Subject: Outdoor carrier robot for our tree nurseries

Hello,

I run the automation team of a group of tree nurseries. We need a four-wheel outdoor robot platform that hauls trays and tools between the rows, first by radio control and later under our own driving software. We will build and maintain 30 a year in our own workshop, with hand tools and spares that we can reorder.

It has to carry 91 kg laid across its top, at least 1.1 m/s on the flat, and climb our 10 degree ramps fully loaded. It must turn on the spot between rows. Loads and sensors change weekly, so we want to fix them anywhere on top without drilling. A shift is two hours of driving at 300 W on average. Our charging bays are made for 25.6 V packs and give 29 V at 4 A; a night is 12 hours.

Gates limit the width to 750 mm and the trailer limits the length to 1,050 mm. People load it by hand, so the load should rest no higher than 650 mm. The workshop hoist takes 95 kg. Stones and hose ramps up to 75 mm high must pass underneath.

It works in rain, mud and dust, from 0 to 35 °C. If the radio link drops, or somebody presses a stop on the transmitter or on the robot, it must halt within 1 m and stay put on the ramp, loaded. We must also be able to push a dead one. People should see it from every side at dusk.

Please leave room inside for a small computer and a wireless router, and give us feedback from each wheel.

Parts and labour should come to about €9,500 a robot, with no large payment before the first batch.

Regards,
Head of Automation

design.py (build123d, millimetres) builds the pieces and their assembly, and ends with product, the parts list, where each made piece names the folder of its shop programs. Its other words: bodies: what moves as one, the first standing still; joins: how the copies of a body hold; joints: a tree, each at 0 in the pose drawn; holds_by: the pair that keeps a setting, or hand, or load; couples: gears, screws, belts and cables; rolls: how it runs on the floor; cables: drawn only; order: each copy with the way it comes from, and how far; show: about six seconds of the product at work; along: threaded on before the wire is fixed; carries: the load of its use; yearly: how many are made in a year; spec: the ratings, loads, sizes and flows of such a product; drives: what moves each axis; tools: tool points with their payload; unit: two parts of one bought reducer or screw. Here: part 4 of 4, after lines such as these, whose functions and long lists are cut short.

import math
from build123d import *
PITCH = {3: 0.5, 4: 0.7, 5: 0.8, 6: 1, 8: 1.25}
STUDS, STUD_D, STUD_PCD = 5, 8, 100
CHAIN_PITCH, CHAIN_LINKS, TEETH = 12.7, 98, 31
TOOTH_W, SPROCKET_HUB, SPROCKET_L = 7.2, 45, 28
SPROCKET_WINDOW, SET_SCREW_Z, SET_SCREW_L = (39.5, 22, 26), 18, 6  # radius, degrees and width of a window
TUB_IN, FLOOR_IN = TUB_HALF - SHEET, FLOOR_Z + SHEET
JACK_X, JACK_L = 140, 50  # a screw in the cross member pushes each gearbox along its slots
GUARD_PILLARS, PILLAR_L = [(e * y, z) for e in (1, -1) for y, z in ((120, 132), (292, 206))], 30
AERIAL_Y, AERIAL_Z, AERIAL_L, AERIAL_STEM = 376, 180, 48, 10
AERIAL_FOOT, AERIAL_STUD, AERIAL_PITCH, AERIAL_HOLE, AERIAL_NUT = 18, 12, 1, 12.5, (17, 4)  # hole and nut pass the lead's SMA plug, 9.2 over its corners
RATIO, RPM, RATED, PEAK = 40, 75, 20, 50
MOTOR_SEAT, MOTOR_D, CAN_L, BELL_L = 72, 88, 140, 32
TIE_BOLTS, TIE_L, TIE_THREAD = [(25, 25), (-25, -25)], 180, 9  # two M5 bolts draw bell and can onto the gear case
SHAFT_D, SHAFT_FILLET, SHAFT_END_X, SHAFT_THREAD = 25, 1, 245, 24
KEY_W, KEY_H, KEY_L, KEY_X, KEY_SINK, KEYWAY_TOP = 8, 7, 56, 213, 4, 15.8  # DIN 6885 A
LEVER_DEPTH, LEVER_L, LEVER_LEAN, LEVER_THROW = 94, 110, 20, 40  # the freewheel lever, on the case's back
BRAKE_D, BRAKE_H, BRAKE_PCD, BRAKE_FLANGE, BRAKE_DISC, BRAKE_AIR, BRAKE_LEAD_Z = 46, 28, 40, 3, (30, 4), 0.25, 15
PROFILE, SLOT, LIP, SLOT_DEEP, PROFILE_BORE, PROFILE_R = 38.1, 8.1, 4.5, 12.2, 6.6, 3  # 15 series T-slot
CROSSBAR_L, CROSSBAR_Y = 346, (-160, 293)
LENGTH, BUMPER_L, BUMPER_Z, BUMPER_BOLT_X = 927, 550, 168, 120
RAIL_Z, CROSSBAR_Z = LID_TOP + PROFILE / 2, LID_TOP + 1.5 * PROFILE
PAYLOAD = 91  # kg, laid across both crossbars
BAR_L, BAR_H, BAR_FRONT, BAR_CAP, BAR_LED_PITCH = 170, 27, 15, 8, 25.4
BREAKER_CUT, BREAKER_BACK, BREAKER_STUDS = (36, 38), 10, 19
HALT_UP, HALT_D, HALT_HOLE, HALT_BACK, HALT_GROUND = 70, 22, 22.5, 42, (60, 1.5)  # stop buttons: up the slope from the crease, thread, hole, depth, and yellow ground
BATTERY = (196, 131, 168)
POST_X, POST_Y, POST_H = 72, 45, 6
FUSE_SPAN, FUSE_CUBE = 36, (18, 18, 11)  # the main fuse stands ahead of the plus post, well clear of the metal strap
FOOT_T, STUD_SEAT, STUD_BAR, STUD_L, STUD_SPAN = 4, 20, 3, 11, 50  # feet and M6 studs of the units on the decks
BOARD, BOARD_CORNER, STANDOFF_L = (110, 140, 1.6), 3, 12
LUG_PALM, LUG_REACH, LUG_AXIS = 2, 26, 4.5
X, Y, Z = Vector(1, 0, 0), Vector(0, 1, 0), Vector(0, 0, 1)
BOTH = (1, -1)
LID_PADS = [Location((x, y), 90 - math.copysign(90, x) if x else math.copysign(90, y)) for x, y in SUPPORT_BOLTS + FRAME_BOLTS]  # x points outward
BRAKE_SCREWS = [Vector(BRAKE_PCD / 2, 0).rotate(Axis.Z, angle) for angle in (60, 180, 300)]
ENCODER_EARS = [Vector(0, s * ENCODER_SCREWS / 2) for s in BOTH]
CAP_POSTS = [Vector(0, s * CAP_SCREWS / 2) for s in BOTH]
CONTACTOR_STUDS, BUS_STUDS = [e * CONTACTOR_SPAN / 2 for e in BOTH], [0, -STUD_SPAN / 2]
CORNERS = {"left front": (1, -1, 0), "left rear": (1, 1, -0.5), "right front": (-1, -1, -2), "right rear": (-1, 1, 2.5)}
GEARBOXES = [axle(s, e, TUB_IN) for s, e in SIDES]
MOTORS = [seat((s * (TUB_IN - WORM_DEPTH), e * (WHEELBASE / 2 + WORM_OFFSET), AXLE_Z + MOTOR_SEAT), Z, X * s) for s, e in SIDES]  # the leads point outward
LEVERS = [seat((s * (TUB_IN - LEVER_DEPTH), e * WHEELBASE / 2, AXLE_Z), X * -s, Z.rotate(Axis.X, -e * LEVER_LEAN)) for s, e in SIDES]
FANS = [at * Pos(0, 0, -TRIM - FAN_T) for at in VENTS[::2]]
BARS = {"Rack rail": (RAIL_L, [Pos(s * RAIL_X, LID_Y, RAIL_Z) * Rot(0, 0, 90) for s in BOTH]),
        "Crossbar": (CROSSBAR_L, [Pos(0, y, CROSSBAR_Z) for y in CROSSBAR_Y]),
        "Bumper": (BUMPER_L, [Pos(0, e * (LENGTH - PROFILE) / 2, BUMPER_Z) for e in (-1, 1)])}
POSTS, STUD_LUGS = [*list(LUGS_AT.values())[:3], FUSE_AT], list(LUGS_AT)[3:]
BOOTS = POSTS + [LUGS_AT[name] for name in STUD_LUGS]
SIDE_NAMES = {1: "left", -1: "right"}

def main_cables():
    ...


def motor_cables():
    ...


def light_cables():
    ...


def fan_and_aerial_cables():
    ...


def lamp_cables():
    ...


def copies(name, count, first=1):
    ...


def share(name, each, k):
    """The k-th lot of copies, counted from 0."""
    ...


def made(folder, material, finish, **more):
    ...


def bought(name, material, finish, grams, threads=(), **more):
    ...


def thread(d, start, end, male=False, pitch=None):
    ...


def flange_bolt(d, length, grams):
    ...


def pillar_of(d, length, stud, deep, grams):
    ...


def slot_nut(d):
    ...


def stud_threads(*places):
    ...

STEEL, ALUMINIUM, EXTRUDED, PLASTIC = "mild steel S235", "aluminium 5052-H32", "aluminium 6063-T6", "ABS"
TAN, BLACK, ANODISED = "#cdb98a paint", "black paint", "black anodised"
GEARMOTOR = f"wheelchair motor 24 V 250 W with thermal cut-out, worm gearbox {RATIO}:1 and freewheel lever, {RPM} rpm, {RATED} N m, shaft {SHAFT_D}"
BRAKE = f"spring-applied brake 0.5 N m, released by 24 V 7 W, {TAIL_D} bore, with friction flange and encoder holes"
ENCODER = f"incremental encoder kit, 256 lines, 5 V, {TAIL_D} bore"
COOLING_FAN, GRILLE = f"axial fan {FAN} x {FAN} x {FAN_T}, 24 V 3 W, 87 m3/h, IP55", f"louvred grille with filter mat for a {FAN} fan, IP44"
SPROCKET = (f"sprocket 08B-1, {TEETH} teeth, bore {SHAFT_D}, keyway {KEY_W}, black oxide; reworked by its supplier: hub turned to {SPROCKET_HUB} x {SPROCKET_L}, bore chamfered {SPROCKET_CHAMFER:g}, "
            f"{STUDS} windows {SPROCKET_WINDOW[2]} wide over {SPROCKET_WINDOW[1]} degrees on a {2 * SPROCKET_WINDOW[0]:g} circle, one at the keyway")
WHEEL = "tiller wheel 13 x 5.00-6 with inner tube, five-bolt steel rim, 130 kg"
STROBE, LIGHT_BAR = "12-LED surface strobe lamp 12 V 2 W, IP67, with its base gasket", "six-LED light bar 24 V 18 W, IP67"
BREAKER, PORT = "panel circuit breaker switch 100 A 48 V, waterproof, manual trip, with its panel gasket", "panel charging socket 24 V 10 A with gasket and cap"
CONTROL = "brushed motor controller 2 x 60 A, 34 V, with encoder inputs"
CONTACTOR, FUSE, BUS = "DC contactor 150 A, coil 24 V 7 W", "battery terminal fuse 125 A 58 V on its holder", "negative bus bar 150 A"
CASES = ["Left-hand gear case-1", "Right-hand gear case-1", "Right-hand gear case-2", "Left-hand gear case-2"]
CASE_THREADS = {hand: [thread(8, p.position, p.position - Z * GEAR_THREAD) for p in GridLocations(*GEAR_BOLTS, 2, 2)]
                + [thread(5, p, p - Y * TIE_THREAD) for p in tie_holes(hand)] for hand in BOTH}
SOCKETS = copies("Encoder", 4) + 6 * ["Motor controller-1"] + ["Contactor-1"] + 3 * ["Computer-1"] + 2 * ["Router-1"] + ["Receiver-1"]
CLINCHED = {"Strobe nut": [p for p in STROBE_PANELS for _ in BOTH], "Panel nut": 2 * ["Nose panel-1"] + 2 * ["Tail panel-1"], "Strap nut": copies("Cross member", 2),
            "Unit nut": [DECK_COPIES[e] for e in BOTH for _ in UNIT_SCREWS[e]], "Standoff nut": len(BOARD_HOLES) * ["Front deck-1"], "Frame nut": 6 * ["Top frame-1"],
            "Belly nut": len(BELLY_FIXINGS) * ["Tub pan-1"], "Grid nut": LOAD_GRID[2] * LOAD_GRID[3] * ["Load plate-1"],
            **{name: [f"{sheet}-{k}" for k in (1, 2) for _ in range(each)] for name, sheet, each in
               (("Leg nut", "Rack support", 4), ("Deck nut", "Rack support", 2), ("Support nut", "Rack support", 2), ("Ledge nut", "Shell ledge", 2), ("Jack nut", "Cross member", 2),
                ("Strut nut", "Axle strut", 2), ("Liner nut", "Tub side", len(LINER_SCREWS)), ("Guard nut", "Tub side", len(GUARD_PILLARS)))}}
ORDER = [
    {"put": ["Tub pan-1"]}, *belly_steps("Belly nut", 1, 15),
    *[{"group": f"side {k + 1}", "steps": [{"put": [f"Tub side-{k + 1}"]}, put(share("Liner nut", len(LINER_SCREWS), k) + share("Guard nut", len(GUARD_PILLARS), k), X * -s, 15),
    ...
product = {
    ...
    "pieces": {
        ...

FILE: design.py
        "Rack support": made("rack_support", ALUMINIUM, "aluminium"),
        "Wheel liner": made("wheel_liner", PLASTIC, "black plastic"),
        "Belly plate": made("belly_plate", ALUMINIUM, BLACK),
        "Chain guard": made("chain_guard", PLASTIC, "black plastic"),
        "Chain cover": made("chain_cover", ALUMINIUM, BLACK),
        "Nose panel": made("nose_panel", ALUMINIUM, TAN),
        "Tail panel": made("tail_panel", ALUMINIUM, TAN),
        "Left panel": made("left_panel", ALUMINIUM, TAN),
        "Right panel": made("right_panel", ALUMINIUM, TAN),
        "Top frame": made("top_frame", ALUMINIUM, TAN),

        "Shell ledge": made("shell_ledge", ALUMINIUM, TAN),
        "Lid": made("lid", ALUMINIUM, TAN),
        "Lid gasket": made("lid_gasket", "foam", "black foam"),  # closed-cell EPDM
        "Lid pad": made("lid_pad", ALUMINIUM, "aluminium"),
        "Rack rail": made("rack_rail", EXTRUDED, ANODISED),
        "Crossbar": made("crossbar", EXTRUDED, ANODISED),
        "Load plate": made("load_plate", ALUMINIUM, "aluminium"),
        "Bumper": made("bumper", EXTRUDED, ANODISED),
        "Hub": made("hub", "aluminium 7075-T6", ANODISED),
        "Encoder cap": made("encoder_cap", "ASA", "black plastic"),
        "Lamp bracket": made("lamp_bracket", STEEL, BLACK),
        "Battery strap": made("battery_strap", ALUMINIUM, "aluminium"),
        "Battery mat": made("battery_mat", "rubber EPDM", "black rubber"),
        "Strap pad": made("strap_pad", "foam", "dark grey foam"),  # drawn free; the strap squeezes it by a third
        "Deck": made("deck", ALUMINIUM, "aluminium"),
        "Front deck": made("front_deck", ALUMINIUM, "aluminium"),
        "Power board": made("power_board", "FR4", "green plastic"),
        "End cap": bought("push-in end cap for 38.1 T-slot profile, with a barbed stem", "PA6", "black plastic", 6),
        "Left-hand gear case": bought(GEARMOTOR, "aluminium A380", "aluminium", 875, CASE_THREADS[-1]),
        "Right-hand gear case": bought(GEARMOTOR, "aluminium A380", "aluminium", 875, CASE_THREADS[1]),
        "Output bearing": bought(GEARMOTOR, "bearing steel", "steel", 116),
        "Inner bearing": bought(GEARMOTOR, "bearing steel", "steel", 69),
        "Worm bearing": bought(GEARMOTOR, "bearing steel", "steel", 58),
        "Freewheel lever": bought(GEARMOTOR, "steel", "zinc steel", 50),
        "End bearing": bought(GEARMOTOR, "bearing steel", "steel", 12),
        "Shaft seal": bought(GEARMOTOR, "rubber NBR", "black rubber", 8),
        "Output shaft": bought(GEARMOTOR, "alloy steel 42CrMo4", "steel", 655, [thread(8, (0, 0, SHAFT_END_X - TUB_IN), (0, 0, SHAFT_END_X - TUB_IN - SHAFT_THREAD))]),
        "Worm wheel": bought(GEARMOTOR, "phosphor bronze", "bronze", 352),
        "Armature": bought(GEARMOTOR, "steel and copper", "copper", 1355),
        "Motor can": bought(GEARMOTOR, "steel and ferrite", BLACK, 1390),
        "Tie bolt": bought(GEARMOTOR, "steel, class 8.8", "zinc steel", 30, [thread(5, (0, 0, 20 - TIE_L), (0, 0, -TIE_L), True)]),
        "Brush bell": bought(GEARMOTOR, "aluminium A380", "aluminium", 270, [thread(d, p + Z * BELL_L, p + Z * (BELL_L - 9)) for d, places in ((3, BRAKE_SCREWS), (4, CAP_POSTS)) for p in places]),
        "Brake": bought(BRAKE, "steel and copper", "zinc steel", 210, [thread(3, p + Z * BRAKE_H, p + Z * (BRAKE_H - 8)) for p in ENCODER_EARS]),
        "Brake disc": bought(BRAKE, "steel and friction lining", "dark grey plastic", 13),
        "Encoder": bought(ENCODER, "PC", "black plastic", 12),
        "Encoder disc": bought(ENCODER, "aluminium", "aluminium", 3),
        "Key": bought(f"parallel key DIN6885 A {KEY_W} x {KEY_H} x {KEY_L}, steel C45", "steel C45", "bright steel", 24),
        "Sprocket": bought(SPROCKET, "steel C45", "blackened steel", 530, [thread(6, (SPROCKET_HUB / 2, 0, SET_SCREW_Z), (KEYWAY_TOP, 0, SET_SCREW_Z))]),
        "Chain": bought(f"roller chain 08B-1, {CHAIN_LINKS} links with its connecting link", "steel", "blackened steel", 870),
        "Rim": bought(WHEEL, "steel DC01", BLACK, 940),
        "Tyre": bought(WHEEL, "rubber", "black rubber", 1650),
        "Inner tube": bought(WHEEL, "butyl rubber", "black rubber", 240, flexible=True),
        "Strobe bezel": bought(STROBE, "PC", "black plastic", 40),
        "Strobe lens": bought(STROBE, "PC", "clear", 9),
        "Strobe reflector": bought(STROBE, "PC", "chrome", 11),
        "Light bar": bought(LIGHT_BAR, "aluminium", BLACK, 290, [thread(6, (s * BAR_L / 2, 0, 0), (s * (BAR_L / 2 - 12), 0, 0)) for s in BOTH]),
        "Light bar reflectors": bought(LIGHT_BAR, "PC", "chrome", 12),
        "Light bar lens": bought(LIGHT_BAR, "PC", "clear", 5),
        "Breaker": bought(BREAKER, "bakelite", "black plastic", 140, [thread(6, (0, s * BREAKER_STUDS / 2, -BREAKER_BACK), (0, s * BREAKER_STUDS / 2, -BREAKER_BACK - STUD_L), True) for s in BOTH]),
        "Breaker keys": bought(BREAKER, "PA6", "yellow plastic", 2),
        "Charge port": bought(PORT, "PA6", "black plastic", 25, [thread(28, (0, 0, 0), (0, 0, -24), True, 1.5)]),
        "Port cap": bought(PORT, "rubber", "black rubber", 7),
        "Stop button": bought("emergency stop button, red 40 mm head, latching, M22 x 1.5, one opening contact 24 V 3 A inductive, IP65", "PA6", "red plastic", 50,
                              [thread(HALT_D, (0, 0, 0), (0, 0, -20), True, 1.5)]),
        "Stop ground": bought(f"yellow ground disc for an emergency stop button, {HALT_GROUND[0]} x {HALT_GROUND[1]}, hole {HALT_HOLE}", "ABS", "yellow plastic", 4),
        "Stop nut": bought("panel nut M22 x 1.5, nylon", "PA6", "black plastic", 1.5, [thread(HALT_D, (0, 0, 0), (0, 0, 5), pitch=1.5)]),
        "Port nut": bought("panel nut M28 x 1.5, nylon", "PA6", "black plastic", 3, [thread(28, (0, 0, 0), (0, 0, 7), pitch=1.5)]),
        "Battery": bought("LiFePO4 battery 12.8 V 42 Ah, U1 case, with its protection circuit (BMS) and thermistor, 80 A, 160 A for 5 s", "ABS", "dark grey plastic", 5000,
                          [thread(6, (s * POST_X, POST_Y, BATTERY[2] + POST_H), (s * POST_X, POST_Y, BATTERY[2] + POST_H - 12)) for s in BOTH]),
        "Motor controller": bought(CONTROL, "aluminium", "blue paint", 300),
        "Controller terminals": bought(CONTROL, "PA6", "green plastic", 70),
        "Shunt regulator": bought("shunt regulator 31 V with brake resistor, 100 W, 700 W for 2 s, with thermal cut-out", "aluminium", "aluminium", 130),
        "Fan frame": bought(COOLING_FAN, "PBT", "black plastic", 50),
        "Fan rotor": bought(COOLING_FAN, "PBT", "black plastic", 34),
        "Vent": bought(GRILLE, "ABS", "black plastic", 23),
        "Filter mat": bought(GRILLE, "foam", "dark grey foam", 1),
        "Aerial": bought(f"right-angle stub aerial 2.4 GHz, IP67, on an M{AERIAL_STUD} x {AERIAL_PITCH} stud, with its lead and SMA plug", "TPU", "black plastic", 16,
                         [thread(AERIAL_STUD, (0, 0, 0), (0, 0, -AERIAL_STEM), True, AERIAL_PITCH)]),
        "Aerial nut": bought(f"thin panel nut M{AERIAL_STUD}x{AERIAL_PITCH}, hexagon {AERIAL_NUT[0]}, {AERIAL_NUT[1]} thick, brass", "brass", "nickel", 4.95,
                             [thread(AERIAL_STUD, (0, 0, 0), (0, 0, AERIAL_NUT[1]), pitch=AERIAL_PITCH)]),
        "Computer": bought("fanless embedded computer 12 V 15 W", "aluminium", "dark grey paint", 520),
        "Router": bought("wireless router 12 V 5 W", "aluminium", "grey paint", 140),
        "Receiver": bought("radio control receiver 2.4 GHz 5 V, on its adhesive pad", "ABS", "black plastic", 15),
        "Contactor": bought(CONTACTOR, "PA6-GF30", "black plastic", 230),
        "Contactor stud": bought(CONTACTOR, "copper", "copper", 10, stud_threads(0)),
        "Fuse holder": bought(FUSE, "copper", "tin", 22, [thread(6, *[(FUSE_SPAN, 0, LUG_PALM + FUSE_CUBE[2] + up) for up in (0, STUD_L)], True)]),
        "Main fuse": bought(FUSE, "ceramic and copper", "green plastic", 14),
        "Terminal boot": bought("push-on rubber boot for an M6 terminal and its lug", "rubber", "black rubber", 3, flexible=True),
        "Belly plug": bought("push-in rubber blind grommet, hole 16, groove 3.2", "rubber", "black rubber", 1, flexible=True),
        "Bus base": bought(BUS, "PA6-GF30", "black plastic", 40),
        "Bus bar": bought(BUS, "brass", "brass", 35, stud_threads(*BUS_STUDS)),
        "Charge fuse": bought("blade fuse 10 A 32 V in a screw-down holder", "PA6", "red plastic", 12),
        "Board fuse": bought("blade fuse 7.5 A 32 V in a screw-down holder", "PA6", "red plastic", 12),
        "Precharge lead": bought("precharge resistor 100 ohm 10 W with return diode, sleeved, on two M6 rings", "copper", "black rubber", 12),
        "Ring terminal": bought("insulated crimp ring lug 1.5 mm2, M6", "copper", "tin", 0.9),
        "Cable lug": bought("crimp cable lug 16 mm2, M6", "copper", "tin", 8),
        "Plug": bought("keyed friction-lock plug, crimp contacts", "PA6", "white plastic", 1),
        "Deck grommet": bought("push-in rubber grommet, hole 20, bore 15, groove 2", "rubber", "black rubber", 2, flexible=True),
        "Lamp grommet": bought("push-in rubber diaphragm grommet, hole 12, groove 3.2, pierced for its cable", "rubber", "black rubber", 1, flexible=True),
        "Lamp tie": bought("stick-on tie mount 19 x 19 with its tie", "PA6", "black plastic", 1.5),
        **{name: bought("stick-on tie mount 28 x 28 with its tie", "PA6", "black plastic", 3) for name in ("Main cable tie", "Lane tie")},
        "Liner seal": bought("self-adhesive EPDM sponge edge profile 8 x 14 for 2 mm sheet, cut to length", "foam", "black foam", 40),
        "Rail seal": bought("bonded seal M6, 6.7 x 11 x 1, nitrile, 400 bar", "zinc steel", "zinc steel", 0.35),
        "Standoff": pillar_of(3, STANDOFF_L, 6, 7, 2.5), "Guard pillar": pillar_of(5, PILLAR_L, 8, 10, 13.5),
        **{f"{name} screw": bought("flanged button head screw M5 x 10, class 10.9, zinc plated, ISO 7380-2", "steel, class 10.9", "zinc steel", 2.8, [thread(5, (0, 0, -1.6), (0, 0, -10), True)])
           for name in ("Liner", "Guard", "Belly", "Deck")},
        **{f"{name} bolt": flange_bolt(6, 12, 7.5) for name in ("Bracket", "Strap", "Terminal", "Leg", "Deck", "Ledge")},
        "Lid bolt": flange_bolt(6, 16, 8.2),
        "Gearbox bolt": bought("flanged button head screw M8 x 25, class 10.9, zinc plated, ISO 7380-2", "steel, class 10.9", "zinc steel", 13, [thread(8, (0, 0, -2 * PITCH[8]), (0, 0, -25), True)]),
        "Terminal nut": bought("serrated flange nut M6, class 8, zinc plated, DIN 6923", "steel, class 8", "zinc steel", 3.8, [thread(6, (0, 0, 0), (0, 0, 6))]),
        "Rail nut": slot_nut(6), "Crossbar nut": slot_nut(8), "Plate nut": slot_nut(8), "Bumper nut": slot_nut(8),
        "Hub washer": bought("hardened shaft end washer 8.4 x 30 x 4", "steel C45", "blackened steel", 20),
        **{name: {"bought": standard, "finish": "zinc steel"} for name, standard in {
            "Encoder screw": "ISO4762 M3x8", "Board screw": "ISO4762 M3x8", "Brake screw": "ISO4762 M3x35", "Cap screw": "ISO4762 M4x55", "Unit screw": "ISO4762 M4x10", "Pivot screw": "ISO4762 M6x12",
            "Crossbar bolt": "ISO7380 M8x16", "Plate bolt": "ISO7380 M8x16", "Rail bolt": "ISO7380 M6x14", "Hub screw": "ISO4762 M8x20", "Strobe screw": "ISO7045 M3x12", "Set screw": f"ISO4026 M6x{SET_SCREW_L}", "Breaker bolt": "ISO4017 M6x20",
            "Bumper bolt": "ISO4017 M8x16", "Wheel stud": "ISO4017 M8x25", "Wheel nut": "ISO7040 M8", "Wheel washer": "ISO7089 M8", "Bumper washer": "ISO7089 M8",
            "Jack screw": f"ISO4017 M6x{JACK_L}", "Jack lock nut": "ISO4032 M6", "Vent screw": "ISO4762 M4x16", "Vent nut": "ISO10511 M4",
            "Pivot washer": "ISO7089 M6", "Strobe nut": "CLINCH M3", "Standoff nut": "CLINCH M3", "Unit nut": "CLINCH M4",
            **{f"{name} nut": "CLINCH M5" for name in ("Liner", "Guard", "Belly", "Strut")},
            **{f"{name} nut": "CLINCH M6" for name in ("Panel", "Strap", "Frame", "Leg", "Deck", "Support", "Ledge", "Jack", "Grid")}}.items()},
    },
    "bodies": {
        "body": ["Tub pan-1"],
        **{name: [f"{piece}-{k + 1}" for piece in ("Output shaft", "Worm wheel", "Key", "Sprocket", "Set screw", "Hub", "Hub washer", "Hub screw", "Rim", "Tyre", "Inner tube")]
           + [c for piece in ("Wheel stud", "Wheel washer", "Wheel nut") for c in share(piece, STUDS, k)] for k, name in enumerate(CORNERS)},
        **{f"{name} armature": [f"{piece}-{k + 1}" for piece in ("Armature", "Brake disc", "Encoder disc")] for k, name in enumerate(CORNERS)},
        **{f"{name} freewheel": [f"Freewheel lever-{k + 1}"] for k, name in enumerate(CORNERS)},
        **{f"{side} fan": [f"Fan rotor-{k + 1}"] for k, side in enumerate(SIDE_NAMES.values())},
    },
    "joins": [
        # The tub is MIG welded in a jig that holds the motor plates parallel
        *[[c, "Tub pan-1", "weld"] for piece in ("Tub side", "Cross member", "Battery stop") for c in copies(piece, 2)],
        *[[member, side, "weld"] for member in copies("Cross member", 2) + copies("Axle strut", 2) for side in copies("Tub side", 2)],
        *[[c, f"Tub side-{k + 1}", "weld"] for k in range(2) for c in share("Motor plate", 2, k) + share("Chain skid", 2, k)],
        ["Belly plate-1", "Tub pan-1", "glue"], *[[f"Wheel liner-{n}", f"Tub side-{n}", "glue"] for n in (1, 2)],  # the sealant under them
        # The shell is TIG welded from outside, corner to corner
        *[[f"{end} panel-1", f"{side} panel-1", "weld"] for end in ("Nose", "Tail") for side in ("Left", "Right")],
        *[["Top frame-1", f"{name} panel-1", "weld"] for name in ("Nose", "Tail", "Left", "Right")],
        ["Shell ledge-1", "Tail panel-1", "weld"], ["Shell ledge-2", "Nose panel-1", "weld"],
        *[[f"{nut}-{k + 1}", sheet, "press"] for nut, sheets in CLINCHED.items() for k, sheet in enumerate(sheets)],
        *[[c, bar, "press"] for n, bar in enumerate(c for name in BARS for c in copies(name, 2)) for c in share("End cap", 2, n)],
        *[[f"Encoder disc-{n}", f"Armature-{n}", "glue"] for n in range(1, 5)],
        *[[f"Plug-{k + 1}", unit, "press"] for k, unit in enumerate(SOCKETS)],
        *[[c, head, "press"] for c, head in zip(copies("Terminal boot", len(BOOTS)), copies("Terminal bolt", len(POSTS)) + copies("Terminal nut", len(STUD_LUGS)))],
        ["Port cap-1", "Charge port-1", "press"], ["Light bar lens-1", "Light bar-1", "glue"],
        ["Lid gasket-1", "Top frame-1", "glue"], ["Battery mat-1", "Tub pan-1", "glue"], ["Strap pad-1", "Battery strap-1", "glue"], ["Receiver-1", "Front deck-1", "glue"],
        *[[c, "Top frame-1", "glue"] for c in copies("Lid pad", len(LID_PADS))], *[[f"Liner seal-{n}", f"Wheel liner-{n}", "glue"] for n in (1, 2)],
        # Set screws, and the screws of hubs, gearboxes, supports and rack, go in with thread locker, which is not listed here
        ["Main cable tie-1", "Tail panel-1", "glue"], *[[c, f"{side} panel-1", "glue"] for k, side in enumerate(("Left", "Right")) for c in share("Lamp tie", 2, k)],
        *[[c, f"Rack support-{k + 1}", "glue"] for k in range(2) for c in share("Lane tie", 2, k)],
    ],
    "joints": [
        *[{"name": name, "type": "hinge", "on": "body", "moves": name, "at": list(at.position), "axis": [1, 0, 0]} for name, at in zip(CORNERS, GEARBOXES)],
        *[{"name": f"{name} armature", "type": "hinge", "on": "body", "moves": f"{name} armature", "at": list(at.position), "axis": [0, 0, 1]} for name, at in zip(CORNERS, MOTORS)],
        *[{"name": f"{name} freewheel", "type": "hinge", "on": "body", "moves": f"{name} freewheel", "at": list(LEVERS[k].position), "axis": [-e, 0, 0], "range": [0, LEVER_THROW],
           "holds_by": [f"Freewheel lever-{k + 1}", CASES[k]]} for k, (name, (_, e, _)) in enumerate(CORNERS.items())],
        *[{"name": f"{side} fan", "type": "hinge", "on": "body", "moves": f"{side} fan", "at": list(at.position), "axis": [1, 0, 0]} for side, at in zip(SIDE_NAMES.values(), FANS)],
    ],
    "couples": [  # each wheel has its own motor; the chain lets both motors of a side drive the wheel that still grips
        *[{"follows": f"{side} rear", "drive": f"{side} front", "between": share("Sprocket", 2, k)[::-1], "belt": f"Chain-{k + 1}"} for k, side in enumerate(("left", "right"))],
        *[{"follows": f"{name} armature", "drive": name, "ratio": -e * RATIO, "between": [f"Armature-{k + 1}", f"Worm wheel-{k + 1}"], "unit": True} for k, (name, (_, e, _)) in enumerate(CORNERS.items())],
    ],
    # 0.8 N m rated and 2 N m at 30 A, through 40:1 at 63%. With the payload, a slope of 10 degrees and 0.5 m/s2 ask 18 N m of each, and a pivot 37 for a few seconds.
    # The controller ramps at 1 m/s2 at most, which asks 22 N m on that slope; over 30 N m lifts the loaded robot's nose. It caps backing at 0.3 m/s. Loaded, the robot takes kerbs under 80.
    "drives": [{"joint": name, "by": [f"Motor can-{k + 1}", f"Armature-{k + 1}"], "rated": RATED, "peak": PEAK, "speed": 6 * RPM, "brake": True} for k, name in enumerate(CORNERS)],
    "rolls": {"along": [0, -1, 0], "wheels": [[name, f"Tyre-{k + 1}"] for k, name in enumerate(CORNERS)]},
    # The rated 91 kg lie on the load plate, which passes half of them to each crossbar; they are set on the middle of its top face, the worst place
    "tools": [{"on": bar, "at": [0, y, CROSSBAR_Z + PROFILE / 2], "payload_kg": PAYLOAD / len(CROSSBAR_Y)} for bar, y in zip(copies("Crossbar", 2), CROSSBAR_Y)],
    "carries": [{"on": copies("Crossbar", 2), "newtons": 893}],
    # Rails and what hangs on them:
    #   25.6 V, 52 A at rated torque: two batteries in series > 125 A fuse on the plus post > 100 A breaker on the tail > contactor > controller, back over the bus bar; 16 mm2.
    #     The controller draws 36 A a channel at most, so that with the board the batteries give 76 of their 80 A; breaker and fuse guard the cables. Peak torque is there up to 60% of speed.
    #     Across the contactor, 100 ohms precharge the controller, and a diode returns braking current while it is open.
    #     The shunt regulator on the controller's terminals burns what the batteries can't take back, at 31 V: a loaded descent returns 108 W, of which the board uses 60.
    #   Motors, 13 A each and 30 A peak, each with its thermal cut-out: the left two on the controller's channel 1, the right two on channel 2 (60 A each); two 4 mm2 leads each.
    #   5 V, 0.1 A from the controller: four encoders, each on its own grey cable to an encoder input.
    #   25.6 V, 4.2 A: the contactor's live stud > 7.5 A fuse > power board, with its own fuse; from there two fans (0.3 A), the light bar (0.7 A) on a transistor, and the stop output.
    #   Stop output, 1.6 A: the contactor's coil and the four brakes, each on its own grey cable. Two transistors in series hold it, each for 0.1 s after a pulse:
    #     one from the microcontroller, and one straight from the receiver's stop channel. So the transmitter's stop switch, a lost link or a hung processor drops contactor and brakes.
    #     The stop buttons on the flanks lie in series in the output's feed, so either breaks it.
    #     The breaker's trip button stops the robot too: a white lead from the charge fuse senses its battery side, and 1.4 V across it drops them too, even while the motors feed back.
    #   12 V, 3 A from the board's first converter: computer (1.25 A) and router (0.4 A). 12 V, 3 A from its second: eight strobes (1.3 A) in two strings.
    #   5 V, 0.2 A from the board's regulator: its logic and the receiver, whose commands go on to the controller. The computer reaches the controller by USB.
    #   Charging, 29 V, 4 A: port > 10 A fuse > the main fuse's stud, and the bus bar.
    # Each pin-out on the power board has a keyed plug of its own, so no lead fits a socket of another voltage, and no brake or contactor one that bypasses the stop output.
    # At rated torque the drives shed 740 W; 75 m3/h through the vents, and the walls, hold the inside some 22 K over the air outside.
    "cables": main_cables() + motor_cables() + light_cables() + fan_and_aerial_cables() + lamp_cables(),
    "order": ORDER,
    "show": [{"light": True, "seconds": 0.5}, {"move": {"roll": 1040}, "seconds": 2}, {"move": {"roll": 0}, "seconds": 6}],
    "spec": {"grams": 73000, "size": [673, LENGTH, None], "volts": 25.6, "watts": 300, "run_hours": 2},
}
